We fly mapping and survey jobs from farm fields, usually with a crew of two and one car. We need a twin-motor fixed-wing UAV that we can repair from spares.

1. Span: 1.6 m.
2. Payload: 0.5 kg, changed in the field. The aircraft must be rebalanced without ballast.
3. Endurance: 1.4 hours on one charge, cruising at about 60 km/h.
4. Mass ready to fly, without payload: 3.2 kg.
5. It takes off from and lands on rough grass, also in still air and with the payload. There is no runway, and nothing heavier than two people can carry.
6. It comes apart and goes together without tools. Packed, no piece may be longer than 1.15 m.
7. It survives a 3 g pull-up with the payload aboard.
8. It carries equipment that we already stock: an autopilot board 38 mm square with M3 holes on a 30.5 mm square; a camera 19 mm wide with an M2 thread in each side, looking ahead and down; and a 28 mm square video transmitter with M3 holes on a 20 mm square, which needs cooling.
9. A short circuit in one control surface's drive must not take out the others.
10. Use: outdoors in dry weather, 0 to 40 °C, often standing in full sun.
11. Volume: 50 aircraft a year.
12. Cost: material and bought parts at most €900 an aircraft, and at most €1,000 for special tooling over the whole run.
13. The maker is a small 3D-printing workshop with two people. Its printers build 250 x 210 mm on the bed and 220 mm high.

# The design

**What the mission asks of wing and pack**

The wing has about 0.36 m² of area. I expect 3.66 kg ready to fly, so 4.16 kg with the payload.

- Stall: at a lift coefficient of 1.15, √(2 × 40.8 N / (1.225 × 0.36 × 1.15)) = 12.7 m/s with the payload, and about 12 m/s without.
- Pull-up: 3 × 4.16 × 9.81 / 2 = 61 N on each wing; I take 62 N. It needs 12.7 × √3 = 22 m/s, which I also use for the control loads.
- Cruise: at a lift-to-drag ratio of 10, 4.1 N × 16.7 m/s = 68 W. At 50% overall efficiency, plus 10 W for equipment, that is 146 W with the payload and about 130 W without.
- Energy: 14.4 V × 18 Ah = 259 Wh. Using 80% of it gives 207 / 146 = 1.4 h.

**Choices that shape the aircraft**

| Question | Chosen | Set aside, and why |
|---|---|---|
| Structure | Printed skins round carbon tubes | Moulded composite: a mould set for wings, fuselage and tail would break the €1,000 tooling limit. Printed skins alone: lift would load the bonds between layers |
| Wing spar | 800 mm centre tube, overlapping a 450 mm tube in each panel | One full-span tube: 1.6 m does not fit the car |
| Tail | Two panels in a V, 41° above level | Tailplane and fin: three panels, so one more removable joint, and a low tailplane meets the grass |
| Pack | Lithium-ion, 1.15 kg | Lithium-polymer at about 170 Wh/kg: 1.5 kg for the same energy |
| Launch | Bungee; hand throw in wind | Throw alone: 7 to 8 m/s is well short of the stall. Wheels: they need a smooth run |

The motors stand 281 mm out. The propeller tips then pass 281 − 125 − 71 = 85 mm from the fuselage, and each nacelle still sits on a single wing segment.

**Getting the lift across a joint that slides apart**

The main spar is a 12 x 10 mm tube through the fuselage. At the root seam, 87 mm out, it sees 62 N × (400 − 87) mm = 19.4 N m. Its section modulus is 88 mm³, so it carries 221 MPa even without help from the 8 x 6 mm rear spar.

The main spar ends 400 mm out. Beyond that, about 29 N acts some 190 mm further out. That gives 5.5 N m on the 8 x 6 mm panel spar, or 160 MPa. The two tubes overlap for 150 mm.

As the tubes take bending, shear and twist, a snap latch only has to stop the panel sliding off. One keyed connector at each root mates as the panel goes home. Its plug floats by 0.5 mm, so it carries no flight load.

Each tail panel slides on a 6 mm joiner and a 3 mm dowel, ground 0.05 mm under the bores of the panel's tubes.

**Leaving the grass and returning to it**

A bungee pulling 120 N over 10 m stores 600 J. Reaching 15 m/s takes ½ × 4.16 × 15² = 468 J. The other 132 J must cover drag and grass friction, still to be worked out; if they take more, the bungee must be longer. Its ring sits in a hook under the battery bay and slips off aft. Hook and landing runner are one piece, 14 mm wide. A web above it leads the loads up to tray and deck. Two finger pockets in the belly leave a 40 mm wide grip at the balance point.

**Balance without ballast**

The pack lies on a sled whose keys drop into slots 12 mm apart. One step moves the balance point by 12 × 1.15 / 3.66 = 3.8 mm. The payload is strapped 43 mm ahead of the balance point and moves it forward by 0.5 × 43 / 4.16 = 5 mm, so one or two steps aft restore it. I expect balance 73 mm behind the leading edge and the neutral point near 96 mm.

**Torque at propellers and hinges**

For the surfaces I take a hinge-moment coefficient of 0.2 at 20° and 296 Pa at 22 m/s.

| Axis | Needs | Has |
|---|---|---|
| Each propeller, cruise | 136 W × 80% / 2 = 54 W at the shaft; at 8,500 rpm, 0.06 N m | 0.17 N m lasting |
| Each propeller, launch | 0.25 N m at 10,000 rpm = 262 W | 0.25 N m peak, from 360 W electrical |
| Each aileron | 296 × 0.0208 m² × 0.069 m × 0.2 = 0.085 N m | 0.10 lasting, 0.30 stall |
| Each ruddervator | 296 × 0.0121 m² × 0.058 m × 0.2 = 0.042 N m | 0.07 lasting, 0.21 stall |

The motors drive the propellers directly, on two ball bearings each. Their screws pull an aluminium plate, through aluminium sleeves, against the motor, so warm plastic cannot creep and loosen them. A 13 g servo moves each surface. The ailerons get a 24 mm horn against a 14 mm arm, because 1:1 would leave only 0.06 N m lasting.

**Pieces, cut to the printers**

The tallest print is the wing root segment, at 215 mm. The longest one printed flat is the 245 mm root rib.

| Pieces | Material | Process and what it asks |
|---|---|---|
| Fuselage and wing segments, hatches, tail panels and tips, control surfaces | ASA | Printed on end, 0.9 mm skins, 1 mm on the tips; most inner blocks grow out of the skins on slopes |
| Nacelles, camera bulkhead | ASA | Printed; they sit by heat sources |
| Nose, ribs, horns, covers, sled, skid, runner | PETG | Printed; ribs lie flat, so spar loads run along the layers |
| Latches, hatch bolts and their guides, hatch tongues | PETG | Printed; latches and tongues lie on their sides, so layers follow the bending |
| Tray, deck, satellite shelf | Birch plywood | Laser-cut flat |
| Motor and heat plates | Aluminium 5052 | Laser-cut, tumbled |
| Pushrods, bolt springs | Stainless steel | Wire, threaded or coiled |
| Power board | FR4 | Etched, soldered |
| Spars, joiners, pins | Carbon | Bought, cut |

ASA bears sun and heat and is lighter than PETG. Motors, propellers, speed controllers, servos, radio, satellite receiver, connectors and pack are bought.

**Power, leads and air**

An anti-spark plug on the pack, made for peaks of 90 A against 50 A at launch, is the main switch. The power board feeds both speed controllers. It has one 5 V supply for autopilot and receivers, and a second of 5 A for the servos, which draw 4 × 0.8 = 3.2 A if all stall. Each servo has its own 1.1 A self-resetting fuse, which is too slow (see point 9 below).

Leads run above the deck to the roots. The aileron's lead passes a notch under the main spar. Air enters through the front hatch, crosses the equipment and leaves through a 44 x 16 mm slot in the rear belly. The transmitter stands on a 58 x 72 mm aluminium plate in that stream.

**Build and service**

1. Screw on the nose with its camera. Glue the fuselage segments in turn on 2 mm pins, with tray, deck and shelf going in on the way.
2. Glue skid and runner to the belly.
3. Build wings and tail panels round their tubes. Set each latch with its panel tried on the fuselage.
4. Hang the surfaces, then fit servo, cover and, last, the pushrod, whose threads set the neutral.

In the field, spars, panels and hatches need no tools. The payload goes in through the front hatch before the pack. Nacelles and servo covers unscrew. Spare panels, hatches and noses fit whole, but a panel's latches, and a tail panel's tubes, must be set on its own aircraft. The fuselage segments are glued, so how to replace one has to be worked out.

**Check against the brief**

1. Span: met, 1,600 mm.
2. Payload and balance: met as drawn, with 12 mm steps: two steps aft give 2 × 12 × 1.15 / 4.16 = 6.6 mm against the 5 mm needed. The changes under points 4 and 5 reopen this.
3. Endurance: to be tested; 1.4 h with the payload rests on the assumed drag and a warm pack. At 0 °C the pack gives less: that must be measured, and a shortfall needs a larger pack.
4. Mass: missed, about 3.66 kg against 3.2 kg. Solid 0.9 mm ASA skins are the price of ordinary filament. Before it is sold, they must be printed in foaming ASA, which has to save 3.66 − 3.2 = 0.46 kg; it is weaker, so the 3 g test must be done on such skins. The printed ASA centres roughly 200 mm behind the leading edge, so the saving moves the balance point about 0.46 × (200 − 73) / 3.2 = 18 mm forward, more than the sled can take back: pack and equipment must move aft as well.
5. Take-off and landing: missed, and the launch is still to be tested. A throw is enough only into wind; still air or payload needs the bungee. Two people can carry the 4.16 kg aircraft; the bungee and its anchor must still be chosen. The propeller tips reach 14 mm below the runner. The controllers brake the propellers but cannot park them level, so a blade stopped within about 27° of upright can strike the ground. Before anyone launches it, folding propellers on longer nacelles must replace the fixed ones, so that a blade gives way. Folded, it must end ahead of the wing, or a starting motor would swing it into the leading edge. Hinged 20 mm out, a blade is 125 − 20 = 105 mm long, and the propellers stand only 58 mm ahead of the wing. The nacelles must therefore grow by more than 105 − 58 = 47 mm, and the balance with the motors that far forward has to be worked out. As the thrower's hand is between the propellers, the autopilot must be set to keep both motors off until it senses that the aircraft is away; the model has no such setting yet.
6. Packing: met; it needs no tools, as the propellers stay on the wings, and the fuselage is longest, at 1,006 mm against 1,150 mm.
7. 3 g: to be tested. The main spar carries about 221 MPa at the root seam, and the thin skins must not buckle.
8. Equipment: the hole patterns are met, at 30.5 and 20 mm square, and so is the camera's mount, 19 mm wide and tilted 25° down; the transmitter's cooling in still air is to be tested.
9. Drive faults: not met as drawn. Each servo's resetting fuse has to heat up first, and until then a short could pull down the 5 V supply that all four share. Before release, an electronic switch must replace each fuse and be tested; it has to hold a short to 1.2 A. With the other three servos stalled that makes 1.2 + 3 × 0.8 = 3.6 A, and the supply gives 5 A.
10. Sun and heat: ASA suits it; a warm-day soak is to be tested, above all for the PETG latches.
11. Volume: not shown. Nothing depends on a mould, but 50 a year is about one a week, and the hours of printing and building have to be worked out for two people.
12. Cost: not costed. Printed skins, stock tubes, laser-cut sheet and the absence of moulds serve it. Before release, the parts must be priced against €900 and any tooling against €1,000.
13. Printers: met, but narrowly: 215 of 220 mm high, and 249 of 250 mm long with a 2 mm brim round the root rib.

One more weak spot is the hatch bolts: their closing force rises steeply with friction, so the ramps must print smooth.

The model does not yet have the changes called for under points 4, 5 and 9: it still has solid ASA skins, pack and equipment in their forward places, fixed propellers on the shorter nacelles, resetting fuses, and no setting that keeps the motors off until the aircraft is away.

design.py (build123d, millimetres) builds the pieces and their assembly, and ends with product, the parts list, where each made piece names the folder of its shop programs. Its other words: bodies: what moves as one, the first standing still; joins: how the copies of a body hold; joints: a tree, each at 0 in the pose drawn; stops: copies that meet at the end of a range; loops: pins that close a linkage; springs: their two ends; cables: drawn only; order: each copy with the way it comes from, and how far; show: about six seconds of the product at work; slings: cloth or cord fast to two bodies; limbs: a latch, tab or flap that bends as part of its piece; yearly: how many are made in a year; spec: the ratings, loads, sizes and flows of such a product; drives: what moves each axis; tools: tool points with their payload; balances: it walks, flies, swims or balances. Part 1 of 4:

FILE: design.py
"""A printed twin-motor, V-tail UAV. x runs aft from the wing's leading edge, y toward the right wing, z up."""

import math
from collections import namedtuple
from functools import cache
from itertools import accumulate

from build123d import *


# ---------------------------------------------------------------- printing
WALL = 0.9
RIB = 0.9  # end ribs printed with a segment, three layers thick
SLIP = 0.3  # a bore over its carbon tube
GLUE = 0.1  # bond line
PIN_D, PIN_L, PIN_SUNK = 2, 8, 0.4  # carbon pins that line up glued pieces, and end under a rib's face
WINDOW_PITCH, WINDOW_POST, WINDOW_POINT, WEB_WINDOW_H = 55, 7, 1.3, 11  # lightening windows in sleeves and webs; their pointed ends print without support
FAR = 400  # reaches past any section

# ---------------------------------------------------------------- fuselage
NOSE_X, NOSE_Z = -274, 72
HULL_ROWS = [  # x, half width, top, bottom
    (-245, 38, 116, 44), (-193, 58, 142, 33), (-110, 69, 161, 25), (-18, 71, 168, 19), (105, 70, 167, 16),
    (297, 65, 157, 25), (482, 49, 144, 54), (610, 32, 135, 83), (700, 18, 129, 104), (733, 12, 127, 111)]
BACK_FULL, BELLY_FULL = 2.1, 2.5  # 2 is an ellipse, more is fuller
SPLITS = [-193, -18, 105, 297, 482, 610, 732]  # x of the joints between segments
FRAME_W, FRAME_T, FRAME_RAMP = 4, 1.5, 5  # ring at each end of a segment
FRAME_PIN_INSET, FRAME_PIN_ANGLES, FRAME_BOSS_D = 3.2, (-25, 205), 8
NOSE_WALL, NOSE_FRAME_T = 1.8, 4
NOSE_SCREW_INSET, NOSE_SCREW_ANGLES, NOSE_BOSS_D, NOSE_GUSSET_L = 7, (28, 152, 205, 335), 10, 20
INSERT_D, INSERT_L, M3_CLEAR = 4, 5, 3.4  # M3 heat-set insert
OUTLET_X, OUTLET_L, OUTLET_W = 430, 44, 16  # cooling air leaves through the belly
SKID_SIDE = [(28, 44), (44, 57), (70, 66), (110, 56), (170, 44), (240, 40)]  # x, z of the skid's upper edge
SKID_T = 0.9
RUNNER_W, RUNNER_X0, RUNNER_X1, RUNNER_T, RUNNER_LANE_X = 14, -176, 52, 2.4, -115  # starts under the battery bay, and ends in a notch in the skid
RUNNER_SOLE = [(-75, 18.2), (-40, 15), (0, 13.8), (32, 13.8)]  # x, z of the face that it slides on
HOOK_X, HOOK_GAP, HOOK_BEAK_T, HOOK_BEAK_L, HOOK_PULL = -147, 4, 3.6, 11, 120  # throat for the ring of a launching bungee, which slips off aft, and its pull in N
HOLD_X0, HOLD_X1, HOLD_Y, HOLD_Z, HOLD_RAMP_X, HOLD_CORNER = 58, 163, 20, 42, 130, 7  # two finger holds in the belly leave a grip 40 wide at the balance point

Hatch = namedtuple("Hatch", "x0 x1 z0 z1 bolt_aft")  # ends, height of the sill there, the end that has the bolt
FRONT_HATCH, MIDDLE_HATCH, REAR_HATCH = HATCHES = (Hatch(-189, -18, 122, 141, True), Hatch(60, 297, 149, 138, False), Hatch(356, 482, 137, 132, False))
HATCH_GAP, HATCH_SPLIT, HATCH_TILT = 0.4, 180, 12
SILL_W, SILL_T, HATCH_RIB = 6, 1.8, 3.3
INLET_X, INLET_L, INLET_W0, INLET_W1, INLET_DEEP = -170, 29, 9, 20, 7
PAD_DEEP, PAD_W = 3.5, 16  # flat seat under the crown for tongue and bolt guide
TONGUE_L, TONGUE_T, TONGUE_LEG, TONGUE_BEND, TONGUE_BARB, CATCH_REACH = 15, 1.4, 13, 3.5, 1.5, 2.6
BOLT_L, BOLT_W, BOLT_T, BOLT_THROW, BOLT_PLAY = 20, 9, 6.4, 5, 0.2
BOLT_NOSE, BOLT_RAMP = 1, 60  # the ramp, in degrees to the slide, drives the bolt back at any friction up to 0.5
KNOB_AT, KNOB_L, KNOB_W, KNOB_PROUD = 3, 8, 5, 1.2
SPRING_D, SPRING_WIRE, SPRING_COILS, SPRING_FITTED, SPRING_FREE, SPRING_NEST = 4, 0.4, 10, 16, 22, 4  # pen spring
GUIDE_FLOOR = 1.5
SPRING_START = BOLT_L - SPRING_NEST
GUIDE_END = SPRING_START + SPRING_FITTED + 2.5

# ---------------------------------------------------------------- wing
HALF_SPAN, WING_Z = 800, 130
CENTRE_CHORD, WING_TAPER = 249.5, 0.055
CENTRE_DROP, WASHOUT = 11, 0.012  # the trailing edge lies this far under the leading edge, and rises outward
WING_FOIL = ((0.165, 0.24, 0.185, 0.16), (-0.115, -0.03, -0.04, -0.01))  # upper and lower shape terms of a 10% flat-bottomed section
EDGE_T = 0.9  # trailing edges are two beads thick
ROOT_Y, ROOT_RIB, ROOT_GAP = 87, 3, 0.2
WING_SPLITS = [ROOT_Y + ROOT_GAP + ROOT_RIB, 305, 515, 683.5]
STUB_FLARE = [(84, 0), (74, 4), (64, 15), (54, 27), (44, 33), (34, 35)]  # y, chord added toward the fuselage
WING_TIP_ROWS = [  # y, leading edge, trailing edge, share of the section's thickness
    (705, 2, 211, 1), (728, 8, 210, 1), (750, 18, 210, 0.98), (769, 33, 212, 0.95), (783, 51, 214, 0.88), (793, 74, 217, 0.75), (798, 98, 218, 0.55), (HALF_SPAN, 122, 219, 0.35)]

Spar = namedtuple("Spar", "x z d bore start length")  # a carbon tube along the span
MAIN_SPAR = Spar(58, 134, 12, 10, -400, 800)
REAR_SPAR = Spar(138, 131, 8, 6, -300, 600)
PANEL_SPAR = Spar(73, 134.5, 8, 6, 250, 450)
AILERON_SPAR = Spar(133, 132, 4, 2.5, 310, 390)
MIDDLE_WEB_X, TRAILING_WEB_X = 100, 185  # with the webs at the tubes they leave no flat of skin over 42 wide where the wing is deep
ROOT_WINDOWS = [(105, 265), (105, 290), (150, 298)]  # spans with windows: main sleeve, rear sleeve, middle web
MIDDLE_WINDOWS, OUTER_WINDOWS = [(312, 384), (312, 460)], (521, 678)  # main sleeve, then the other sleeves and the web
ROOT_PIN_XS, WING_PIN_XS = (7, TRAILING_WEB_X + WALL / 2), (9, 165)  # pins in the root ribs, and between root and middle segment
AILERON_Y0, AILERON_SPLIT, AILERON_GAP = 380, 532, 1
AILERON_X, AILERON_Z, AILERON_HORN_Y = 151.5, 131.3, 510
AILERON_LEAVES, AILERON_PINS = (-108, -25, 57, 149), (20, 36)  # from the horn, from the hinge

# ---------------------------------------------------------------- tail, laid out in its own plane: y runs along the panel
TAIL_Z, TAIL_DIHEDRAL = 121, 41
TAIL_LE, TAIL_LE_SWEEP, TAIL_TE, TAIL_TE_SWEEP = 505, 21, 707, 9.5
TAIL_FOIL = ((0.128, 0.115, 0.115, 0.105), (-0.128, -0.115, -0.115, -0.105))  # symmetric, 9%
TAIL_ROOT, TAIL_RIB, TAIL_TIP = 41.8, 2.4, 253
TAIL_STUB_FLARE = [(TAIL_ROOT - TAIL_RIB, 0), (29, 2), (18.5, 8), (8, 14)]  # y, chord added at the leading edge
TAIL_TIP_ROWS = [(275, 610.5, 753, 1), (295, 618.5, 756.5, 1), (312, 626, 759, 0.97), (324, 634, 758, 0.9), (333, 647, 753, 0.78), (339, 662, 746, 0.58), (341, 674, 739, 0.38)]
TAIL_SPAR, TAIL_PEG = Spar(618, 0, 7, 6, TAIL_ROOT + ROOT_GAP, 195), Spar(570.5, 0, 4, 3, TAIL_ROOT + ROOT_GAP, 70)  # glued in the panel
TAIL_JOINER = TAIL_SPAR._replace(d=TAIL_SPAR.bore, bore=4, start=12, length=130)  # glued in the fuselage, it runs 100 into the spar
TAIL_DOWEL = TAIL_PEG._replace(d=TAIL_PEG.bore, bore=0, start=TAIL_JOINER.start, length=80)  # the same for the peg, which sets the incidence
JOINER_PLAY = 0.05  # joiner and dowel are ground this much under the tubes' bores
TAIL_WINDOWS = (140, 234)  # span of the spar's sleeve that has windows
TAIL_TIP_PINS, STUB_PIN_XS, STUB_PIN_Z = (635, 672), (576.5, 625), -2
RUDDER_HORN_X, RUDDER_HORN_Y, RUDDER_SWEEP, RUDDER_GAP = 659.5, 92, 14.5, 1.5
RUDDER_LEAVES = (-18, 65, 145)

# ---------------------------------------------------------------- snap latches
Latch = namedtuple("Latch", "inner outer width pivot web rib clear")  # lengths each side of the seam; place and thickness of the flexing web; rib that the barb hooks behind; lift past the barb's height
WING_LATCH_CLEAR, TAIL_LATCH_CLEAR = 0.85, 0.4  # the wing's takes up the bending of its lever and the play on the spars
WING_LATCH, TAIL_LATCH = Latch(21, 49, 24, 30, 1.8, ROOT_RIB, WING_LATCH_CLEAR), Latch(14, 23, 15, 11, 1.4, TAIL_RIB, TAIL_LATCH_CLEAR)
WING_LATCH_X, TAIL_LATCH_XS = 105, (559.5, 633)
LEVER_T, LATCH_WEB_H, LATCH_FOOT, LATCH_BARB, LATCH_PLAY, LATCH_END_PLAY = 3, 5.6, 1.5, 1.1, 0.25, 1.1
LATCH_DEEP, BARB_DEEP, PIVOT_DEEP = LEVER_T + LATCH_WEB_H + LATCH_FOOT, LEVER_T + LATCH_BARB + 1.1, LEVER_T + LATCH_WEB_H / 2

# ---------------------------------------------------------------- control linkage, laid out from the hinge line at the horn
THROW, HINGE_GAP, NOSE_BEVEL, NOSE_ROUND = 20, 1.2, 18, 1
LEAF_L, LEAF_W, LEAF_T, LEAF_POCKET_T, LEAF_RAMP = 25, 20, 0.3, 2.4, 25
SERVO_REACH, ARM_R, AILERON_HORN_R, RUDDER_HORN_R = 60, 14, 24, 16  # the long horn gives the aileron's servo 1.7 to 1 at neutral, 1.9 to 1 at full throw
ROD_D, ROD_PITCH, ROD_L, ROD_THREAD = 2, 0.4, 36, 12  # M2 at both ends
CLEVIS_L, CLEVIS_W, CLEVIS_H, CLEVIS_GAP, CLEVIS_THROAT, CLEVIS_THREAD, CLEVIS_PIN, EYE_D = 20, 4.8, 4, 2.2, 9, 9.5, 1.5, 1.6  # M2 nylon clevis
HORN_T, TANG_X0, TANG_X1, TANG_TOP = 2, 11, 18, 1.8
GLUE_HOLE_D = 2
SERVO_L, SERVO_W, SERVO_EARS, SERVO_EAR_T, SERVO_HOLES = 22.8, 12.2, 32.3, 2.5, 27.8  # 13 g micro servo
SERVO_UP, SERVO_DOWN, SERVO_AXIS, SERVO_COLLAR, SERVO_SPLINE, SERVO_SPLINE_H, SERVO_ARM_T = 6.8, 15.9, 6.1, 4, 4.8, 3, 1.5
SERVO_MID = SERVO_L / 2 - SERVO_AXIS
SERVO_ARM_Z = SERVO_UP + SERVO_COLLAR + SERVO_SPLINE_H + 1.2 - SERVO_ARM_T / 2
BAY_HALF, BAY_FOOT = SERVO_W / 2 + GLUE, -SERVO_ARM_Z - SERVO_DOWN - GLUE
LEAD_WAY_W = 6  # a servo connector passes on edge
COVER_W, COVER_Y0, COVER_Y1, COVER_T, COVER_SCREW_X, COVER_SCREW_Y, COVER_SLOT = 37, -42.5, 5, 1.5, 15.3, -21.5, (3.4, 31)
TAPPING_L, TAPPING_PILOT, TAPPING_CLEAR = 9.5, 1.7, 2.4  # 2.2 mm tapping screw

# ---------------------------------------------------------------- propulsion
MOTOR_Y, MOTOR_Z, MOTOR_X = 281, 125, -25
MOTOR_D, MOTOR_H, MOTOR_BASE_T, MOTOR_CAP_T, STUD_D, STUD_L = 35, 28, 4, 4.5, 5, 17
STATOR_D, STATOR_H, MOTOR_TUBE_D, MOTOR_SHAFT, MOTOR_BEARING_D, MOTOR_BEARING_W = 28, 12, 12, 4, 9, 4
MOTOR_HOLES = [(0, 12.5), (0, -12.5), (9.5, 0), (-9.5, 0)]  # 19 by 25 mm motor face
NACELLE_ROWS = [  # x, half width, top, bottom
    (MOTOR_X, 17.5, 142.5, 107.5), (-13, 17.5, 142.5, 107.5), (-1, 20, 142, 107), (12, 22, 141.5, 106.5), (26, 21.5, 139.5, 106),
    (41, 20, 136, 106), (56, 18, 132, 106.5), (70, 15, 130, 108), (84, 11, 128, 111)]
NACELLE_WALL, FIREWALL_T, NACELLE_LIP_Z, NACELLE_FLOOR_Z = 1.5, 3, 137.6, 111
NACELLE_SCREW_X, NACELLE_SCREW_Z, NACELLE_LIP_END, NACELLE_LIP_OVAL = 9, 139.9, 15.5, (36, 20)
POD_SCREW_X, POD_SCREW_Y, POD_SCREW_L, POD_SEAT_Z, POD_INSERT_Z, POD_DUCT_W = 67, 8.5, 12, 114.3, 122.3, 9  # two screws from below hold the nacelle
VENT_R, VENT_D, SHAFT_WAY_D = 11, 6, 8
SLEEVE_D, SLEEVE_BORE = 6, 3.2  # M3 spacers through the firewall: the motor's screws clamp metal only
MOTOR_PLATE_D, MOTOR_PLATE_H, MOTOR_PLATE_T = 31.2, 24.8, 1.2  # a cross that backs the firewall; its short arms pass under the nacelle's lip
ESC_X, ESC_L, ESC_W, ESC_H, ESC_LEAD_X = 35, 36, 17, 6, 32
PROP_D, PROP_PITCH, HUB_D, HUB_H = 250, 125, 15, 9
BLADE_ROWS = [(5, 9, 5.5), (16, 14, 4), (30, 20, 3.2), (46, 24, 2.8), (64, 23, 2.4), (82, 20, 2), (99, 16, 1.6), (113, 11, 1.2), (PROP_D / 2, 5, 0.8)]  # radius, chord, thickness
BLADE_STEEPEST = 36

# ---------------------------------------------------------------- equipment
DECK_Z, TRAY_T, DECK_T, DECK_W, KEEL_Y, KEEL_FLANGE, KEEL_FLANGE_T = 48, 3, 2, 86, 40, 5, 1.2
CENTRE_KEEL, STRAP_WAY, KEEL_EASE = (-182, 240), 4, 1.5  # x between which it reaches tray and deck; depth of its notches for the straps, and at the joint
TRAY_X0, TRAY_X1, DECK_X0, DECK_X1 = -184, -20, -16, 286
BATTERY_X, BATTERY_L, BATTERY_W, BATTERY_H, BATTERY_R = -129, 145, 66, 60, 8
BATTERY_SLIDE = 22  # the pack drops in this far aft, and slides forward into the nose
SLED_W, SLED_T, SLED_LIP_T, SLED_LIP_H, SLED_PLAY = 24, 3, 4, 9, 0.3  # holds the pack lengthwise
KEY_T, KEY_H, KEY_SPAN, TRIM_STEP, TRIM_SLOTS = 4, 2.7, 60, 12, range(-1, 3)  # the sled's keys drop into the tray; a step moves the balance point by 4 mm
STRAP_XS, STRAP_W, STRAP_T = (-166, -106), 20, 1.5
PAYLOAD_X, PAYLOAD_STRAP_PITCH = 30, 36
BOARD_X, BOARD_L, BOARD_W, BOARD_T, BOARD_HOLES, STANDOFF_H = 119, 86, 64, 1.6, (78, 56), 10
BOARD_CORNER, BOARD_PLUG_X, BOARD_PLUG_PITCH, BOARD_LEAD_PITCH, BOARD_LEAD_HOLE = 3, -25, 19, 12, 3.75
BOARD_HEADER, BOARD_EDGE_X, BOARD_VIDEO_Y, BOARD_SERVO_YS = (26, -27.2), 37.6, -17.5, (-8, 18.4, 0.8, 9.6)  # the autopilot's header; the row for video, left and right aileron, left and right ruddervator
VOLTS = 14.4  # four lithium-ion cells in series
PILOT_X, PILOT_SIZE, PILOT_HOLES = 194, 38, 30.5  # 30.5 mm flight controller pattern
RECEIVER_X, RECEIVER_Y, RECEIVER_SIZE = 186, 33, (24, 16, 6)
GPS_X, GPS_SIZE, GPS_SHELF_Z, GPS_SHELF_L, GPS_SHELF_W, LEDGE_W = 420, (28, 28, 10), 96, 40, 92, 5
BULKHEAD_X, BULKHEAD_T, BULKHEAD_SCREW_Y, BULKHEAD_SCREW_Z = -222, 2.4, 36, 71
CAMERA_X, CAMERA_Z, CAMERA_DIP, CAMERA_SIZE, LENS_D, LENS_REACH, CHEEK_T = -235, 56.5, 25, 19, 14, 17, 2  # 19 mm camera in the chin, looking ahead
LENS_GAP, HOOD_BACK, HOOD_L, HOOD_MOUTH = 1, 5, 20, (20, 10.5)  # cooling air comes in round the lens too; half axes of the hood's mouth
VIDEO_X, VIDEO_SIZE, VIDEO_HOLES, VIDEO_LUG_T, VIDEO_AERIAL = 256, (28, 28, 8), 20, 2, 52  # M3 on the 20 mm pattern, in the air's way from inlet to outlet
HEAT_PLATE = (58, 72, 0.8)  # spreads the transmitter's heat, so that it also keeps cool on the ground
Connector = namedtuple("Connector", "socket nose grip")  # width, height and length of the socket, of the plug's nose in it, and of the plug's grip
XT90 = Connector((21, 10.4, 24), (18.6, 8, 10), (21, 10.4, 14))
# Each root has one keyed connector, which mates as the panel slides home. The socket is screwed to the fuselage's rib; the plug floats on two bushes, so that only the tubes carry the panel.
RootConnector = namedtuple("RootConnector", "x z seam flange holes body nose back")  # its place; flange, body and nose across x and z; pitch of its screws; length behind the socket's flange
WING_CONNECTOR = RootConnector(32.5, 132.5, ROOT_Y, (33, 11), 25, (16.4, 8.4), (14, 6), 7)  # MPX pattern, six pins, flanged
TAIL_CONNECTOR = RootConnector(595, 0, TAIL_ROOT, (27, 8), 19, (11, 5.6), (7.9, 2.7), 9)  # JR pattern, three pins at 2.54 mm, flanged
FLANGE_T, SHROUD_L, PLUG_GAP, PLUG_ENTERS, PLUG_BACK, PLUG_LEAD_IN = 2, 5, 0.5, 6.5, 6, 0.6
PLUG_FLOAT, PLUG_END_PLAY, BUSH_D, BUSH_COLLAR_D, BUSH_COLLAR_T = 0.5, 0.2, 3.8, 6.2, 0.5
PLUG_SEAT, PLUG_PAD_L = 2 * FLANGE_T + SHROUD_L + PLUG_GAP, 8  # the pads that the plug lies on, from the seam
M2_INSERT_D, M2_INSERT_L, M2_CLEAR, M2_BOSS_D = 3, 3, 2.2, 6  # heat-set inserts for the sockets' screws
LEAD_NOTCH_Y, LEAD_NOTCH_L, LEAD_NOTCH_Z, LEAD_NOTCH_H = 135, 26, 124.7, 4  # the aileron's lead passes under the main spar
MAIN_PLUG_X = BATTERY_X + 57  # the main switch lies on the pack, under the front hatch

AFT, SPAN, UP = Vector(1, 0, 0), Vector(0, 1, 0), Vector(0, 0, 1)
Station = namedtuple("Station", "y lead chord z_lead z_trail foil thick")


def tan(degrees):
    return math.tan(math.radians(degrees))


def brick(x0, x1, y0, y1, z0, z1):
    return Solid.make_box(abs(x1 - x0), abs(y1 - y0), abs(z1 - z0), Plane((min(x0, x1), min(y0, y1), min(z0, z1))))


def rod(start, along, d, length):
    return Solid.make_cylinder(d / 2, length, Plane(start, z_dir=along))


def side_prism(outline, y0, y1):
    """An outline in x and z, drawn out along y."""
    return Solid.extrude(Face(Wire.make_polygon([(x, y0, z) for x, z in outline])), (0, y1 - y0, 0))


def plan_prism(outline, z0, z1):
    """An outline in x and y, drawn out along z."""
    return Solid.extrude(Face(Wire.make_polygon([(x, y, z0) for x, y in outline])), (0, 0, z1 - z0))


def front_prism(outline, half):
    """An outline in y and z, drawn out along x."""
    return Solid.extrude(Face(Wire.make_polygon([(-half, y, z) for y, z in outline])), (2 * half, 0, 0))


def curve(point, t0, t1, steps):
    """A spline through point(t), with its true direction at both ends."""
    ts, dt = [t0 + (t1 - t0) * k / steps for k in range(steps + 1)], (t1 - t0) / steps * 1e-3
    ends = [(point(t0 + dt) - point(t0)) * 1e3, (point(t1) - point(t1 - dt)) * 1e3]
    return Edge.make_spline([point(t) for t in ts], ends, parameters=list(range(steps + 1)), scale=False)


def frame_at(origin, x_dir, z_dir):
    return Plane(origin, x_dir, z_dir).location


def other_side(place):
    """The place on the left for a piece that is symmetric about its own XZ plane, or mirrored about it."""
    plane = Plane(place)
    return frame_at(*[(v.X, -v.Y, v.Z) for v in (plane.origin, plane.x_dir, plane.z_dir)])


def both(*places):
    """All places on the left, then all on the right."""
    return [*map(other_side, places), *places]


def mirrored(piece):
    with BuildPart() as left:
        add(piece.mirror(Plane.XZ))
    return left.part


# ================================================================ lines of the fuselage
@cache
def hull_lines():
    rows = [(NOSE_X, 0, NOSE_Z, NOSE_Z), *HULL_ROWS]
    return Edge.make_spline([Vector(*row[1:]) for row in rows], parameters=[math.sqrt(row[0] - NOSE_X) for row in rows]).geom_adaptor()


def hull_at(x, inset=0.0):
    """Half width, top and bottom at x, of the surface that lies inset under the skin."""
    here, beyond = (hull_lines().Value(math.sqrt(at - NOSE_X)).Coord() for at in (x, x + 0.01))
    return [a - way * inset * math.hypot(1, (b - a) / 0.01) for a, b, way in zip(here, beyond, (1, 1, -1))]


def oval_point(x, half, top, bottom, angle, full):
    c, s = math.cos(math.radians(angle)), math.sin(math.radians(angle))
    r = (abs(c) ** full + abs(s) ** full) ** (-1 / full)
    return Vector(x, half * r * c, (top + bottom) / 2 + (top - bottom) / 2 * r * s)


def oval(x, half, top, bottom, fulls=(BACK_FULL, BELLY_FULL)):
    return Wire([curve(lambda a: oval_point(x, half, top, bottom, a, full), start, start + 180, 10) for start, full in zip((0, 180), fulls)])


def hull_point(x, angle, inset):
    return oval_point(x, *hull_at(x, inset), angle, BACK_FULL if angle % 360 < 180 else BELLY_FULL)


def hull_width(x, z):
    """Half width of the back at height z."""
    half, top, bottom = hull_at(x)
    return half * (1 - abs((2 * z - top - bottom) / (top - bottom)) ** BACK_FULL) ** (1 / BACK_FULL)


def hull(x0, x1, inset=0.0, sections=6):
    u0, u1 = math.sqrt(x0 - NOSE_X), math.sqrt(x1 - NOSE_X)
    xs = [NOSE_X + (u0 + (u1 - u0) * k / (sections - 1)) ** 2 for k in range(sections)]
    return Solid.make_loft([oval(x, *hull_at(x, inset)) for x in xs])


def ring_frame(x, way, thick=FRAME_T, ramp=0, low=0):
    """A frame with its face at x, growing toward way. With a ramp behind it, it prints at the top of a segment."""
    back = x + way * (thick + ramp)
    sections = [oval(at, *hull_at(x, FRAME_W)) for at in (x - way, x + way * (thick if ramp else thick + 1))]
    if ramp:
        sections.append(oval(back + way, *hull_at(back + way, -0.6)))
    return brick(x, back, -FAR, FAR, low, FAR) - Solid.make_loft(sections, True)


def frame_pins(x):
    return [frame_at(hull_point(x, angle, FRAME_PIN_INSET), SPAN, AFT) for angle in FRAME_PIN_ANGLES]


def pinned_frame(x, way):
    """A flat frame, with a boss behind each of its pins."""
    return [ring_frame(x, way), *(rod(place.position, AFT * way, FRAME_BOSS_D, PIN_L / 2 + 0.2) for place in frame_pins(x))]


def ramped_frame(x, way):
    """A frame with a ramp behind it, and a lug that rises out of the ramp behind each of its pins."""
    inner, deep, out = -FRAME_BOSS_D / 3, PIN_L / 2 + 1.5, 2 * FRAME_PIN_INSET
    lug = side_prism([(inner, 0), (out, 0), (out, deep + 1.3 * (out - inner)), (inner, deep)], inner, -inner)
    places = [frame_at(pin.position, hull_point(x, angle, 0) - pin.position, AFT * way) for pin, angle in zip(frame_pins(x), FRAME_PIN_ANGLES)]
    return [ring_frame(x, way, ramp=FRAME_RAMP), *(place * lug for place in places)]


def pin_holes(places):
    return [place * rod((0, 0, -PIN_L / 2 - PIN_SUNK), UP, PIN_D + 2 * GLUE, PIN_L + 2 * PIN_SUNK) for place in places]


NOSE_SCREWS = [hull_point(SPLITS[0], angle, NOSE_SCREW_INSET) for angle in NOSE_SCREW_ANGLES]


def nose_lugs(way, length, gusset=0):
    """A boss at each nose screw that runs out into frame and skin over its whole width and length, and on up the skin as a gusset."""
    half, out, lugs = NOSE_BOSS_D / 2, 2 * NOSE_SCREW_INSET, []
    outline = [(0, 0), (out, 0), (out, length + gusset), (0, length)]
    for at, angle in zip(NOSE_SCREWS, NOSE_SCREW_ANGLES):
        place = frame_at(at, hull_point(SPLITS[0], angle, 0) - at, AFT * way)
        lugs += [place * rod((0, 0, 0), UP, NOSE_BOSS_D, length), place * side_prism(outline, -half, half)]
    return lugs


def sill_z(hatch, x):
    return hatch.z0 + (hatch.z1 - hatch.z0) * (x - hatch.x0) / (hatch.x1 - hatch.x0)


def over_sill(hatch, low, high=FAR, past=0.0, half=FAR):
    """What lies between two heights over a hatch's sill."""
    ends = (hatch.x0 - past, hatch.x1 + past)
    return side_prism([(x, sill_z(hatch, x) + low) for x in ends] + [(x, sill_z(hatch, x) + high) for x in ends[::-1]], -half, half)


def hatchway(hatch, low, high, past=0.0):
    """The opening that the sill and the hatch's rim leave."""
    xs = [hatch.x0 - past + (hatch.x1 - hatch.x0 + 2 * past) * k / 6 for k in range(7)]
    edge = [(x, hull_width(x, sill_z(hatch, x)) - SILL_W) for x in xs]
    return plan_prism(edge + [(x, -y) for x, y in edge[::-1]], 0, FAR) & over_sill(hatch, low, high, past + 1)


def crown(x, way, length):
    """A place on the back at x, whose X runs toward way along the skin and whose Z points out."""
    here, there = Vector(x, 0, hull_at(x)[1]), Vector(x + way * length, 0, hull_at(x + way * length)[1])
    along = (there - here).normalized()
    return frame_at(here, along, along.cross(SPAN * way))


def bolt_place(hatch):
    return crown(hatch.x1, -1, GUIDE_END) if hatch.bolt_aft else crown(hatch.x0, 1, GUIDE_END)


def tongue_place(hatch):
    """Moved along the skin until the seat under it starts at the seam."""
    place = crown(hatch.x0, 1, TONGUE_L) if hatch.bolt_aft else crown(hatch.x1, -1, TONGUE_L)
    plane = Plane(place)
    return place * Pos(PAD_DEEP * plane.z_dir.X / plane.x_dir.X, 0, 0)


def keeper(place):
    """The block under the back that a bolt or tongue enters."""
    deep = PAD_DEEP + BOLT_T + 2.8
    return place * side_prism([(0, 2), (0, -deep), (-5, -deep), (-7 - deep, 2)], -PAD_W / 2, PAD_W / 2)


def keeper_slot(place):
    return place * brick(-CATCH_REACH - 0.8, 6, -BOLT_W / 2 - BOLT_PLAY, BOLT_W / 2 + BOLT_PLAY, -PAD_DEEP - BOLT_T - 2 * BOLT_PLAY, -PAD_DEEP + 0.05)


def keels():
    """Two T rails on the belly that carry the tray and the deck."""
    webs = [brick(-FAR, FAR, y - WALL / 2, y + WALL / 2, 0, DECK_Z - 1) for y in (-KEEL_Y, KEEL_Y)]
    return webs + [brick(-FAR, FAR, y - KEEL_FLANGE / 2, y + KEEL_FLANGE / 2, DECK_Z - KEEL_FLANGE_T, DECK_Z) for y in (-KEEL_Y, KEEL_Y)]


def centre_keel():
    """A web over skid and runner that takes a landing, and the bungee's pull, from the belly up to tray and deck. It is notched for the straps, and eased at the joint under the deck."""
    (x0, x1), half, low = CENTRE_KEEL, STRAP_W / 2, DECK_Z - STRAP_WAY
    straps = (*STRAP_XS, PAYLOAD_X - PAYLOAD_STRAP_PITCH / 2, PAYLOAD_X + PAYLOAD_STRAP_PITCH / 2)
    notches = [corner for x in straps for corner in ((x - half - STRAP_WAY, DECK_Z), (x - half, low), (x + half, low), (x + half + STRAP_WAY, DECK_Z))]
    joint = [(SPLITS[2] - KEEL_EASE, DECK_Z), (SPLITS[2], DECK_Z - KEEL_EASE), (SPLITS[2] + KEEL_EASE, DECK_Z)]
    return side_prism([(x0 - DECK_Z, 0), (x0, DECK_Z), *notches, *joint, (x1, DECK_Z), (x1 + DECK_Z, 0)], -WALL / 2, WALL / 2)


def hold_outline(grow):
    """The mouth of the right finger hold, drawn up through the belly. Its outer wall is the keel rail."""
    x0, x1, y0, y1, cut = HOLD_X0 - grow, HOLD_X1 + grow, HOLD_Y - grow, KEEL_Y - WALL / 2 + grow, HOLD_CORNER + grow * (1 - tan(22.5))
    return plan_prism([(x0, y0 + cut), (x0 + cut, y0), (x1 - cut, y0), (x1, y0 + cut), (x1, y1 - cut), (x1 - cut, y1), (x0 + cut, y1), (x0, y1 - cut)], 0, DECK_Z)


def finger_holds(grow):
    """The fingers push on the front end; the rear end is a ramp, which sheds soil. Grown, they are the pockets' outside."""
    top, knee = HOLD_Z + grow, HOLD_RAMP_X + grow * tan(22.5)
    return with_left(hold_outline(grow) & side_prism([(0, 0), (knee + top, 0), (knee, top), (0, top)], 0, FAR))


# ================================================================ lines of wing and tail
TAIL_PLACE = Location((0, 0, TAIL_Z), (TAIL_DIHEDRAL, 0, 0))
AILERON_HINGE = Location((AILERON_X, AILERON_HORN_Y, AILERON_Z))
RUDDER_HINGE = Location((RUDDER_HORN_X, RUDDER_HORN_Y, 0), (0, 0, -RUDDER_SWEEP))


def wing_at(y, flare=0):
    chord = CENTRE_CHORD - WING_TAPER * y
    return Station(y, 0, chord + flare, WING_Z, WING_Z - CENTRE_DROP + WASHOUT * y - flare / 12, WING_FOIL, chord / (chord + flare))


def tail_at(y, flare=0):
    lead = TAIL_LE + y * tan(TAIL_LE_SWEEP)
    chord = TAIL_TE + y * tan(TAIL_TE_SWEEP) - lead
    return Station(y, lead - flare, chord + flare, 0, 0, TAIL_FOIL, chord / (chord + flare))


def tip_stations(at, start, rows, count=17):
    """Evenly spaced stations along a fair curve through the rows of a tip."""
    root = at(start)
    rows = [(start, root.lead, root.lead + root.chord, 1), *rows]
    runs = list(accumulate((math.dist(a[:2], b[:2]) for a, b in zip(rows, rows[1:])), initial=0))
    plan, depth = (Edge.make_spline([Vector(row[0], *row[columns]) for row in rows], parameters=runs).geom_adaptor() for columns in (slice(1, 3), slice(3, 4)))
    samples = [(*plan.Value(run).Coord(), depth.Value(run).Y()) for run in (runs[-1] * k / (count - 1) for k in range(count))]
    return [at(y)._replace(lead=lead, chord=trail - lead, thick=thick) for y, lead, trail, thick in samples]


def skin_z(station, x, side):
    """Height of the upper (side 1) or lower (-1) skin at x."""
    f = min(max((x - station.lead) / station.chord, 0), 1)
    shape = sum(term * math.comb(3, k) * f**k * (1 - f) ** (3 - k) for k, term in enumerate(station.foil[side < 0]))
    return station.z_lead + (station.z_trail - station.z_lead + side * EDGE_T / 2) * f + station.chord * station.thick * math.sqrt(f) * (1 - f) * shape


def mean_z(station, x):
    return (skin_z(station, x, 1) + skin_z(station, x, -1)) / 2


def foil(station, wall=0.0, nose=3):
    """The section's outline or, with a wall, that of the room inside it, which leaves nose and trailing edge solid."""
    def point(t, side):
        x = station.lead + station.chord * t * t
        slope = (skin_z(station, x + 0.01, side) - skin_z(station, x, side)) / 0.01
        return Vector(x, station.y, skin_z(station, x, side) - side * wall * math.hypot(1, slope))

    t0, t1 = (math.sqrt(nose / station.chord) if wall else 0), 1
    while wall and point(t1, 1).Z - point(t1, -1).Z < 0.6:
        t1 -= 0.001
    upper, lower = (curve(lambda t: point(t, side), t0, t1, 8) for side in (1, -1))
    return Wire([upper, Edge.make_line(upper @ 1, lower @ 1), lower, *([Edge.make_line(lower @ 0, upper @ 0)] if wall else [])])


def panel(stations, wall=0.0, nose=3):
    return Solid.make_loft([foil(station, wall, nose) for station in stations], len(stations) == 2)


def spar_bore(spar):
    return rod((spar.x, spar.start - 0.5, spar.z), SPAN, spar.d + SLIP, spar.length + 1)


def pointed_slot(length, high, half):
    """A slot along y with pointed ends, drawn out along x."""
    end, flat = length / 2, length / 2 - WINDOW_POINT * high / 2
    return front_prism([(-end, 0), (-flat, -high / 2), (flat, -high / 2), (end, 0), (flat, high / 2), (-flat, high / 2)], half)


def window_row(x, z, span):
    """Length and places of the lightening windows between two stations."""
    count = round((span[1] - span[0]) / WINDOW_PITCH)
    pitch = (span[1] - span[0]) / count
    return pitch - WINDOW_POST, [Pos(x, span[0] + pitch * (k + 0.5), z) for k in range(count)]


def spar_web(spar, y0, y1, light=None):
    """The sleeve round a tube and the web that ties it to both skins. light: the span over which the sleeve's front and rear quarters have windows."""
    d = spar.d + SLIP + 2 * WALL
    sleeve = rod((spar.x, y0, spar.z), SPAN, d, y1 - y0)
    if light:
        length, places = window_row(spar.x, spar.z, light)
        quarters = [pointed_slot(length, 0.75 * d, d) & side_prism([(side, -1), (side * d, -d), (side * d, d), (side, 1)], -length, length) for side in (-1, 1)]
        sleeve -= [place * quarter for place in places for quarter in quarters]
    return [sleeve, brick(spar.x - WALL / 2, spar.x + WALL / 2, y0, y1, spar.z - 30, spar.z + 30)]


def rib_window(x0, x1, y, z, high):
    """A slot through the rib at y, for leads and for lightness."""
    with BuildPart() as window:
        with BuildSketch(Plane.XZ.offset(-y)):
            with Locations(((x0 + x1) / 2, z)):
                SlotOverall(x1 - x0, high)
        extrude(amount=ROOT_RIB + 0.5, both=True)
    return window.part


def latch_place(at, x, y):
    """On the upper skin at the seam: X runs outward along the span, Z out of the skin."""
    slope = (skin_z(at(y), x + 5, 1) - skin_z(at(y), x - 5, 1)) / 10
    return frame_at((x, y, skin_z(at(y), x, 1)), SPAN, (-slope, 0, 1))


WING_LATCH_PLACE = latch_place(wing_at, WING_LATCH_X, ROOT_Y)
TAIL_LATCH_PLACES = [latch_place(tail_at, x, TAIL_ROOT) for x in TAIL_LATCH_XS]


def latch_seat(latch, place):
    half, deep, end = latch.width / 2 + 1.6, LATCH_DEEP + 2, latch.outer + LATCH_END_PLAY + RIB
    return place * side_prism([(-1, 2), (-1, -deep), (end, -deep), (end + deep + 2, 2)], -half, half)


def latch_pocket(latch, place):
    """The pocket in the panel. It is longer than the latch, which is set to the stub's rib as it is glued in."""
    return place * brick(-1, latch.outer + LATCH_END_PLAY, -latch.width / 2 - LATCH_PLAY, latch.width / 2 + LATCH_PLAY, -LATCH_DEEP, 3)


def latch_lift(latch):
    """The angle, in radians, through which the lever rocks until its barb is clear."""
    return (LATCH_BARB + latch.clear) / (latch.pivot + latch.rib)


def latch_notch(latch, place, deep=LEVER_T + GLUE):
    """The way that the lever takes into the stub."""
    return place * brick(-latch.inner - LATCH_END_PLAY, 1, -latch.width / 2 - LATCH_PLAY, latch.width / 2 + LATCH_PLAY, -deep, 3)


def connector_place(connector):
    """On the outer face of the fuselage's rib: Z points outward along the span."""
    return frame_at((connector.x, connector.seam, connector.z), AFT, SPAN)


def connector_screws(connector, out=0.0):
    return [connector_place(connector) * Pos(side * connector.holes / 2, 0, out) for side in (-1, 1)]


def socket_seat(connector):
    """The way for the socket's body through its rib, and the holes for its inserts. The flange lies on the rib's outer face."""
    width, height = (size / 2 + SLIP / 2 for size in connector.body)
    return [connector_place(connector) * brick(-width, width, -height, height, -10, 5), *(place * rod((0, 0, 5), -UP, M2_INSERT_D, 15) for place in connector_screws(connector))]


def plug_window(connector):
    """Both flanges pass through the panel's rib."""
    with BuildPart() as window:
        with BuildSketch(Plane(connector_place(connector))):
            SlotOverall(*(size + 2 * (PLUG_FLOAT + ROOT_GAP) for size in connector.flange))
        extrude(amount=5, both=True)
    return [window.part]


def plug_pads(connector):
    """A pad from skin to skin under each end of the plug's flange. As it is printed, it grows out of both skins."""
    high, half = 15, (connector.flange[0] - connector.body[0]) / 4 - PLUG_FLOAT + 0.1
    pad = front_prism([(0, -high), (PLUG_PAD_L + high, -high), (PLUG_PAD_L, 0), (PLUG_PAD_L + high, high), (0, high)], half)
    return [Pos(place.position) * pad for place in connector_screws(connector, PLUG_SEAT)]


def plug_pilots(connector):
    return [place * rod((0, 0, -1), UP, TAPPING_PILOT, PLUG_PAD_L + 3) for place in connector_screws(connector, PLUG_SEAT)]


def behind_hinge(hinge, x, y0=-FAR, y1=FAR):
    return hinge * brick(x, FAR, y0, y1, -40, 40)


def leaf_pockets(hinge, way, leaves, bed):
    """A flat block round each leaf. It grows out of the hinge's wall from the print bed's side, which is inboard (-1) or outboard (1)."""
    deep, half = LEAF_L / 2 + 1.6, LEAF_W / 2 + 1.6
    outline = [(0, -bed * half), (way * deep, -bed * half), (way * deep, bed * half), (0, bed * (half + LEAF_RAMP))]
    return [hinge * Pos(0, y, 0) * plan_prism(outline, -LEAF_POCKET_T / 2, LEAF_POCKET_T / 2) for y in leaves]


def leaf_slots(hinge, leaves):
    return [hinge * brick(-LEAF_L / 2 - GLUE, LEAF_L / 2 + GLUE, y - LEAF_W / 2 - 0.3, y + LEAF_W / 2 + 0.3, -LEAF_T / 2 - GLUE, LEAF_T / 2 + GLUE) for y in leaves]


def bevelled_nose(hinge, back):
    """All that lies ahead of a control surface's bevelled nose, or of a face that far behind it."""
    x, flat, high = HINGE_GAP / 2 + back, LEAF_POCKET_T / 2 + 0.2, 30
    lean = x + (high - flat) * tan(NOSE_BEVEL)
    return hinge * side_prism([(-FAR, high), (lean, high), (x, flat), (x, -flat), (lean, -high), (-FAR, -high)], -FAR, FAR)


Linkage = namedtuple("Linkage", "hinge way horn bed")  # the way that the servo's long end points, the horn's radius, the side on which the print bed lies
AILERON_LINK, RUDDER_LINK = Linkage(AILERON_HINGE, 1, AILERON_HORN_R, -1), Linkage(RUDDER_HINGE, -1, RUDDER_HORN_R, 1)


def arm_lean(link):
    """The arm leans forward by half the pushrod's slope, which makes both throws alike; in radians."""
    return math.atan((link.horn - ARM_R) / SERVO_REACH) / 2


def eyes(link):
    """The holes in the servo's arm and in the horn, from the hinge line."""
    return Vector(-SERVO_REACH - ARM_R * math.sin(arm_lean(link)), 0, -ARM_R * math.cos(arm_lean(link))), Vector(0, 0, -link.horn)


def bay_place(link):
    return link.hinge * Pos(-SERVO_REACH + link.way * SERVO_MID, 0, 0)


def bay_slope(back, *zs):
    """The inboard end of a bay climbs from the lower skin to the servo's foot at 45 degrees, so that it prints either way up."""
    return [(BAY_FOOT - back - BAY_HALF + z, z) for z in zs]


def bay_block(link):
    """The block that holds a servo. As it is printed, the tail's grows out of both skins, and the wing's out of the lower one."""
    high, end, back = 16, COVER_Y1 + RIB, 2
    tail = [(end + high, high), (end, 0), (end + high, -high), *bay_slope(back, -high, BAY_HALF), (BAY_FOOT - back, high)]
    wing = [(end, BAY_HALF + RIB), (end, -high), *bay_slope(back, -high, BAY_HALF + RIB)]
    return bay_place(link) * front_prism(tail if link.bed > 0 else wing, COVER_W / 2 + RIB)


def bay_cuts(link):
    """Room for the servo's case, ears, arm and lead, the cover's recess, and the pilot holes for its screws.
    None needs support: the wing's bay is open at the segment's end, and the tail's has a sloping roof."""
    case, ears, axis = SERVO_L / 2 + GLUE, SERVO_EARS / 2 + 0.2, -link.way * SERVO_MID
    floor, eaves = (-SERVO_ARM_Z - 0.2, -SERVO_ARM_Z + SERVO_EAR_T + 0.2)[::-link.bed]
    ridge = eaves - link.bed * (ears - case + 1) / tan(45 - RUDDER_SWEEP)  # the ears' slot has a pitched roof as it is printed
    swing = math.asin(link.horn * math.sin(math.radians(THROW)) / ARM_R) + arm_lean(link)
    sweep = BAY_HALF * math.tan(swing) + 2.7 / math.cos(swing)
    inboard, outboard = BAY_FOOT - 20, COVER_Y1 + 0.2
    cuts = [brick(-case, case, inboard, outboard, -20, BAY_HALF),
            brick(axis - sweep, axis + sweep, -COVER_SLOT[0] / 2, outboard, -20, 0),
            plan_prism([(-ears, floor), (ears, floor), (ears, eaves), (case - 1, ridge), (1 - case, ridge), (-ears, eaves)], -20, BAY_HALF),
            brick(-COVER_W / 2 - 0.2, COVER_W / 2 + 0.2, inboard, outboard, -20, -BAY_HALF)]
    cuts = [cut & front_prism([(FAR, 20), (FAR, -20), *bay_slope(0, -20, 20)], FAR) for cut in cuts]
    near, far = -link.way * (case - 1), -link.way * (case - 1 + LEAD_WAY_W)
    cuts += [plan_prism([(near, inboard), (far, inboard), (far, BAY_FOOT + 2.5), (near, BAY_FOOT + 2.5 + LEAD_WAY_W)], -BAY_HALF, BAY_HALF),
             *(rod((x, COVER_SCREW_Y, -BAY_HALF - 1), UP, TAPPING_PILOT, TAPPING_L + 0.5) for x in (-COVER_SCREW_X, COVER_SCREW_X))]
    return [bay_place(link) * cut for cut in cuts]


def tang_block(hinge):
    return hinge * brick(0, TANG_X1 + 2, -HORN_T / 2 - 1.8, HORN_T / 2 + 1.8, -20, 20)


def tang_slot(hinge):
    """The slot for a horn's tang, and the hole in the upper skin through which glue is run into it."""
    slot = brick(TANG_X0 - GLUE, TANG_X1 + GLUE, -HORN_T / 2 - GLUE, HORN_T / 2 + GLUE, -20, TANG_TOP + 0.3)
    return [hinge * slot, hinge * rod(((TANG_X0 + TANG_X1) / 2, 0, 0), UP, GLUE_HOLE_D, 20)]


def with_left(*shapes):
    return [*shapes, *(shape.mirror(Plane.XZ) for shape in shapes)]


def wing_stubs(wall=0.0):
    stations = [wing_at(y, flare) for y, flare in STUB_FLARE]
    return with_left(panel(stations, wall))


def tail_stubs(wall=0.0):
    return with_left(TAIL_PLACE * panel([tail_at(y, flare) for y, flare in TAIL_STUB_FLARE], wall, 4))


def stub_block(spar):
    return with_left(brick(spar.x - spar.d / 2 - 2, spar.x + spar.d / 2 + 2, 58, FAR, spar.z - 14, spar.z + 16))


def pin_bosses(places):
    """Blocks from skin to skin, one round each pin."""
    half, reach = PIN_D / 2 + 1.5, PIN_L / 2 + 1.5
    return [place * brick(-half, half, -12, 12, -reach, reach) for place in places]


def wing_pins(xs, y):
    return [frame_at((x, y, mean_z(wing_at(y), x)), AFT, SPAN) for x in xs]


def root_pins(y):
    return [frame_at((x, y, mean_z(wing_at(ROOT_Y), x)), AFT, SPAN) for x in ROOT_PIN_XS]


AILERON_PIN_PLACES = wing_pins([AILERON_X + x for x in AILERON_PINS], AILERON_SPLIT)
WING_PIN_PLACES = wing_pins(WING_PIN_XS, WING_SPLITS[1])
FUSELAGE_RIB_PINS, WING_RIB_PINS = root_pins(ROOT_Y - PIN_SUNK - PIN_L / 2), root_pins(ROOT_Y + ROOT_GAP + PIN_SUNK + PIN_L / 2)
STUB_PIN_PLACES = [frame_at((x, TAIL_ROOT - PIN_SUNK - PIN_L / 2, STUB_PIN_Z), AFT, SPAN) for x in STUB_PIN_XS]
TAIL_PIN_PLACES = [frame_at((x, TAIL_TIP, 0), AFT, SPAN) for x in TAIL_TIP_PINS]
CAMERA_PLACE = Location((CAMERA_X, 0, CAMERA_Z), (0, 180 - CAMERA_DIP, 0))  # its X is the line of sight


# ================================================================ fuselage
def camera_hood(grow, back):
    """The lens's bore and the hood that flares ahead of it. Grown, it is the hood's outside."""
    radius = LENS_D / 2 + LENS_GAP + grow
    rows = [(LENS_REACH - back, radius, radius), (LENS_REACH, radius, radius), (LENS_REACH + HOOD_L, HOOD_MOUTH[0] + grow, HOOD_MOUTH[1] + grow)]
    return CAMERA_PLACE * Solid.make_loft([oval(x, half, high, -high, (2, 2)) for x, half, high in rows], True)


def make_nose():
    joint = SPLITS[0]
    with BuildPart() as room:
        add(hull(NOSE_X + 6, joint, NOSE_WALL, 9))
        add(ring_frame(joint, -1), mode=Mode.SUBTRACT)
        add([*nose_lugs(-1, INSERT_L + 3.5), camera_hood(NOSE_WALL, HOOD_BACK)], mode=Mode.SUBTRACT)
        add(with_left(brick(NOSE_X, BULKHEAD_X, BULKHEAD_SCREW_Y - 4, FAR, BULKHEAD_SCREW_Z - 5, BULKHEAD_SCREW_Z + 5)), mode=Mode.SUBTRACT)
    with BuildPart() as nose:
        add(hull(NOSE_X + 0.2, joint, 0, 12))
        add(room.part, mode=Mode.SUBTRACT)
        add([rod(at, -AFT, INSERT_D, INSERT_L + 2) for at in NOSE_SCREWS], mode=Mode.SUBTRACT)
        add(with_left(rod((BULKHEAD_X, BULKHEAD_SCREW_Y, BULKHEAD_SCREW_Z), -AFT, TAPPING_PILOT, TAPPING_L - 1)), mode=Mode.SUBTRACT)
        add(camera_hood(0, LENS_REACH - CAMERA_SIZE / 2 + 1), mode=Mode.SUBTRACT)
    return nose.part

def make_battery_bay():
    x0, x1 = SPLITS[0:2]
    with BuildPart() as room:
        add(hull(x0, x1, WALL, 8))
        add([ring_frame(x0, 1, NOSE_FRAME_T), *ramped_frame(x1, -1)], mode=Mode.SUBTRACT)
        add(nose_lugs(1, NOSE_FRAME_T, NOSE_GUSSET_L), mode=Mode.SUBTRACT)
        add([*keels(), centre_keel(), over_sill(FRONT_HATCH, -SILL_T, 1), keeper(tongue_place(FRONT_HATCH))], mode=Mode.SUBTRACT)
    with BuildPart() as bay:
        add(hull(x0, x1, 0, 8))
        add(room.part, mode=Mode.SUBTRACT)
        add([over_sill(FRONT_HATCH, 0), hatchway(FRONT_HATCH, -SILL_T - 0.5, 2)], mode=Mode.SUBTRACT)
        add(keeper_slot(tongue_place(FRONT_HATCH)), mode=Mode.SUBTRACT)
        add([rod(at, AFT, M3_CLEAR, NOSE_FRAME_T) for at in NOSE_SCREWS] + pin_holes(frame_pins(x1)), mode=Mode.SUBTRACT)
        add([rod(at + AFT * NOSE_FRAME_T, AFT, 6.4, NOSE_GUSSET_L) for at in NOSE_SCREWS], mode=Mode.SUBTRACT)  # room for the heads
    return bay.part


def centre_segment(x0, x1, inside, cuts, rib_pin):
    """A length of fuselage with the wing stubs, and in each a pin for the root rib. inside: frames and blocks that stay in its room."""
    length = brick(x0, x1, -FAR, FAR, 0, FAR)
    with BuildPart() as room:
        add(hull(x0 - 1, x1 + 1, WALL))
        add(wing_stubs(WALL))
        add([*inside, *keels(), centre_keel(), over_sill(MIDDLE_HATCH, -SILL_T, 1, half=55), *with_left(*pin_bosses([rib_pin]))], mode=Mode.SUBTRACT)
        add(finger_holds(WALL), mode=Mode.SUBTRACT)
    with BuildPart() as segment:
        add(hull(x0, x1))
        add([stub & length for stub in wing_stubs()])
        add(room.part, mode=Mode.SUBTRACT)
        add([over_sill(MIDDLE_HATCH, 0), hatchway(MIDDLE_HATCH, -SILL_T - 0.5, 2)], mode=Mode.SUBTRACT)
        add(with_left(latch_notch(WING_LATCH, WING_LATCH_PLACE, BARB_DEEP)), mode=Mode.SUBTRACT)
        add(finger_holds(0), mode=Mode.SUBTRACT)
        add([*cuts, *pin_holes(frame_pins(x0) + frame_pins(x1) + both(rib_pin))], mode=Mode.SUBTRACT)
    return segment.part


def make_centre_front():
    x0, x1 = SPLITS[1:3]
    catches = [bolt_place(FRONT_HATCH), bolt_place(MIDDLE_HATCH)]
    frames = [*ramped_frame(x0, 1), *pinned_frame(x1, -1), ring_frame(MIDDLE_HATCH.x0, -1, low=MIDDLE_HATCH.z0 - SILL_T)]
    return centre_segment(x0, x1, [*frames, *map(keeper, catches), *stub_block(MAIN_SPAR)], [*map(keeper_slot, catches), spar_bore(MAIN_SPAR)], FUSELAGE_RIB_PINS[0])


def make_centre_rear():
    x0, x1 = SPLITS[2:4]
    return centre_segment(x0, x1, [*pinned_frame(x0, 1), *ramped_frame(x1, -1), *stub_block(REAR_SPAR)], [spar_bore(REAR_SPAR)], FUSELAGE_RIB_PINS[1])


def make_rear_bay():
    x0, x1 = SPLITS[3:5]
    catches = [tongue_place(MIDDLE_HATCH), bolt_place(REAR_HATCH)]
    ledge = GPS_SHELF_W / 2 - LEDGE_W
    with BuildPart() as room:
        add(hull(x0, x1, WALL))
        add([*pinned_frame(x0, 1), *ramped_frame(x1, -1), ring_frame(REAR_HATCH.x0, -1, ramp=FRAME_RAMP, low=REAR_HATCH.z0 - SILL_T)], mode=Mode.SUBTRACT)
        add([over_sill(REAR_HATCH, -SILL_T, 1), *map(keeper, catches)], mode=Mode.SUBTRACT)
        start, end = GPS_X - GPS_SHELF_L / 2, GPS_X + GPS_SHELF_L / 2
        add(with_left(plan_prism([(start - 40, ledge + 30), (start, ledge), (end, ledge), (end, ledge + 30)], GPS_SHELF_Z - SILL_T, GPS_SHELF_Z)), mode=Mode.SUBTRACT)
    with BuildPart() as bay:
        add(hull(x0, x1))
        add(room.part, mode=Mode.SUBTRACT)
        add([over_sill(REAR_HATCH, 0), hatchway(REAR_HATCH, -FRAME_W, 2)], mode=Mode.SUBTRACT)
        add([*map(keeper_slot, catches), *pin_holes(frame_pins(x0) + frame_pins(x1))], mode=Mode.SUBTRACT)
        with BuildSketch():
            with Locations((OUTLET_X, 0)):
                SlotOverall(OUTLET_L, OUTLET_W)
        extrude(amount=GPS_SHELF_Z - 20, mode=Mode.SUBTRACT)
    return bay.part


def tail_segment(x0, x1, inside, cuts, spar, socket_xs, latch, rib_pin):
    """A length of fuselage with the tail stubs, and in each a socket for a joiner, a pin for the stub rib and the way for a latch."""
    length = brick(x0, x1, -FAR, FAR, 0, FAR)
    with BuildPart() as room:
        add(hull(x0 - 0.5, x1 + 0.5, WALL))
        add(tail_stubs(WALL))
        add([*inside, *with_left(TAIL_PLACE * brick(*socket_xs, spar.start - 2.5, FAR, -10, 10), *pin_bosses([TAIL_PLACE * rib_pin]))], mode=Mode.SUBTRACT)
    with BuildPart() as segment:
        add(hull(x0, x1))
        add([stub & length for stub in tail_stubs()])
        add(room.part, mode=Mode.SUBTRACT)
        add(with_left(TAIL_PLACE * spar_bore(spar), TAIL_PLACE * latch_notch(TAIL_LATCH, latch, BARB_DEEP)), mode=Mode.SUBTRACT)
        add([*cuts, *pin_holes(both(TAIL_PLACE * rib_pin))], mode=Mode.SUBTRACT)
    return segment.part


def make_tail_boom():
    x0, x1 = SPLITS[4:6]
    catch = tongue_place(REAR_HATCH)
    inside = [*ramped_frame(x0, 1), *pinned_frame(x1, -1), keeper(catch)]
    cuts = [keeper_slot(catch), *pin_holes(frame_pins(x0) + frame_pins(x1))]
    return tail_segment(x0, x1, inside, cuts, TAIL_DOWEL, (TAIL_DOWEL.x - 3.5, TAIL_DOWEL.x + 3.5), TAIL_LATCH_PLACES[0], STUB_PIN_PLACES[0])


def make_tail_cone():
    x0, x1 = SPLITS[5:7]
    bridge = brick(x0 - 1, TAIL_JOINER.x + 4, -FAR, FAR, TAIL_Z - 4, FAR)  # carries one joiner's bending across to the other
    return tail_segment(x0, x1, [*pinned_frame(x0, 1), bridge], pin_holes(frame_pins(x0)), TAIL_JOINER, (x0 - 1, TAIL_JOINER.x + 5), TAIL_LATCH_PLACES[1], STUB_PIN_PLACES[1])


def make_belly_skid():
    (x0, _), (x1, _) = SKID_SIDE[0], SKID_SIDE[-1]
    with BuildPart() as skid:
        add(hull(x0, x1, -SKID_T - GLUE))
        add(hull(x0 - 1, x1 + 1, -GLUE), mode=Mode.SUBTRACT)
        with BuildSketch(Plane.XZ):
            with BuildLine():
                edge = Spline((x0 - 2, SKID_SIDE[0][1] - 1), *SKID_SIDE[1:-1], (x1 + 2, SKID_SIDE[-1][1] - 1))
                Polyline(edge @ 1, (x1 + 2, FAR), (x0 - 2, FAR), edge @ 0)
            make_face()
        extrude(amount=FAR, both=True, mode=Mode.SUBTRACT)
        add([*with_left(hold_outline(SLIP)), brick(RUNNER_X0, RUNNER_X1 + GLUE, -RUNNER_W / 2 - SLIP, RUNNER_W / 2 + SLIP, 0, DECK_Z)], mode=Mode.SUBTRACT)
    return skid.part


def make_skid_runner():
    """The wear strip on which a landing slides, ahead of the balance point. Its front end, clear of the ground, is the launching hook."""
    def under(x, deep):
        return x, hull_at(x)[2] - GLUE - deep

    end, tip, beak = RUNNER_X1, HOOK_X + HOOK_BEAK_L, RUNNER_T + HOOK_GAP
    with BuildPart() as runner:
        with BuildSketch(Plane.XZ) as profile:
            with BuildLine():
                back = Spline(*(under(RUNNER_X0 + (end - RUNNER_X0) * k / 8, 0) for k in range(9)))
                sole = Spline(under(RUNNER_LANE_X, RUNNER_T), *RUNNER_SOLE, under(end, SKID_T))
                Line(back @ 1, sole @ 1)
                Polyline(back @ 0, under(RUNNER_X0, SKID_T), under(HOOK_X - HOOK_BEAK_T, beak + HOOK_BEAK_T), under(tip, beak + HOOK_BEAK_T),
                         under(tip, beak), under(HOOK_X, beak), under(HOOK_X, RUNNER_T), sole @ 0)
            make_face()
            fillet([v for v in profile.vertices() if HOOK_X - HOOK_BEAK_T - 1 < v.X < tip + 1], HOOK_BEAK_T / 2 - 0.1)
        extrude(amount=RUNNER_W / 2, both=True)
    return runner.part


# ================================================================ hatches
def hatch_rib(x):
    return brick(x - RIB, x + RIB, -FAR, FAR, 0, FAR) - hull(x - 2, x + 2, HATCH_RIB, 2)


def eased_end(x, way):
    """A bevel inside a hatch's end, which lets that end swing clear of the fuselage."""
    return Solid.make_loft([oval(at, *hull_at(at, inset)) for at, inset in ((x - way * 0.2, WALL + 0.15), (x + way * SILL_W, WALL + SILL_W))], True)
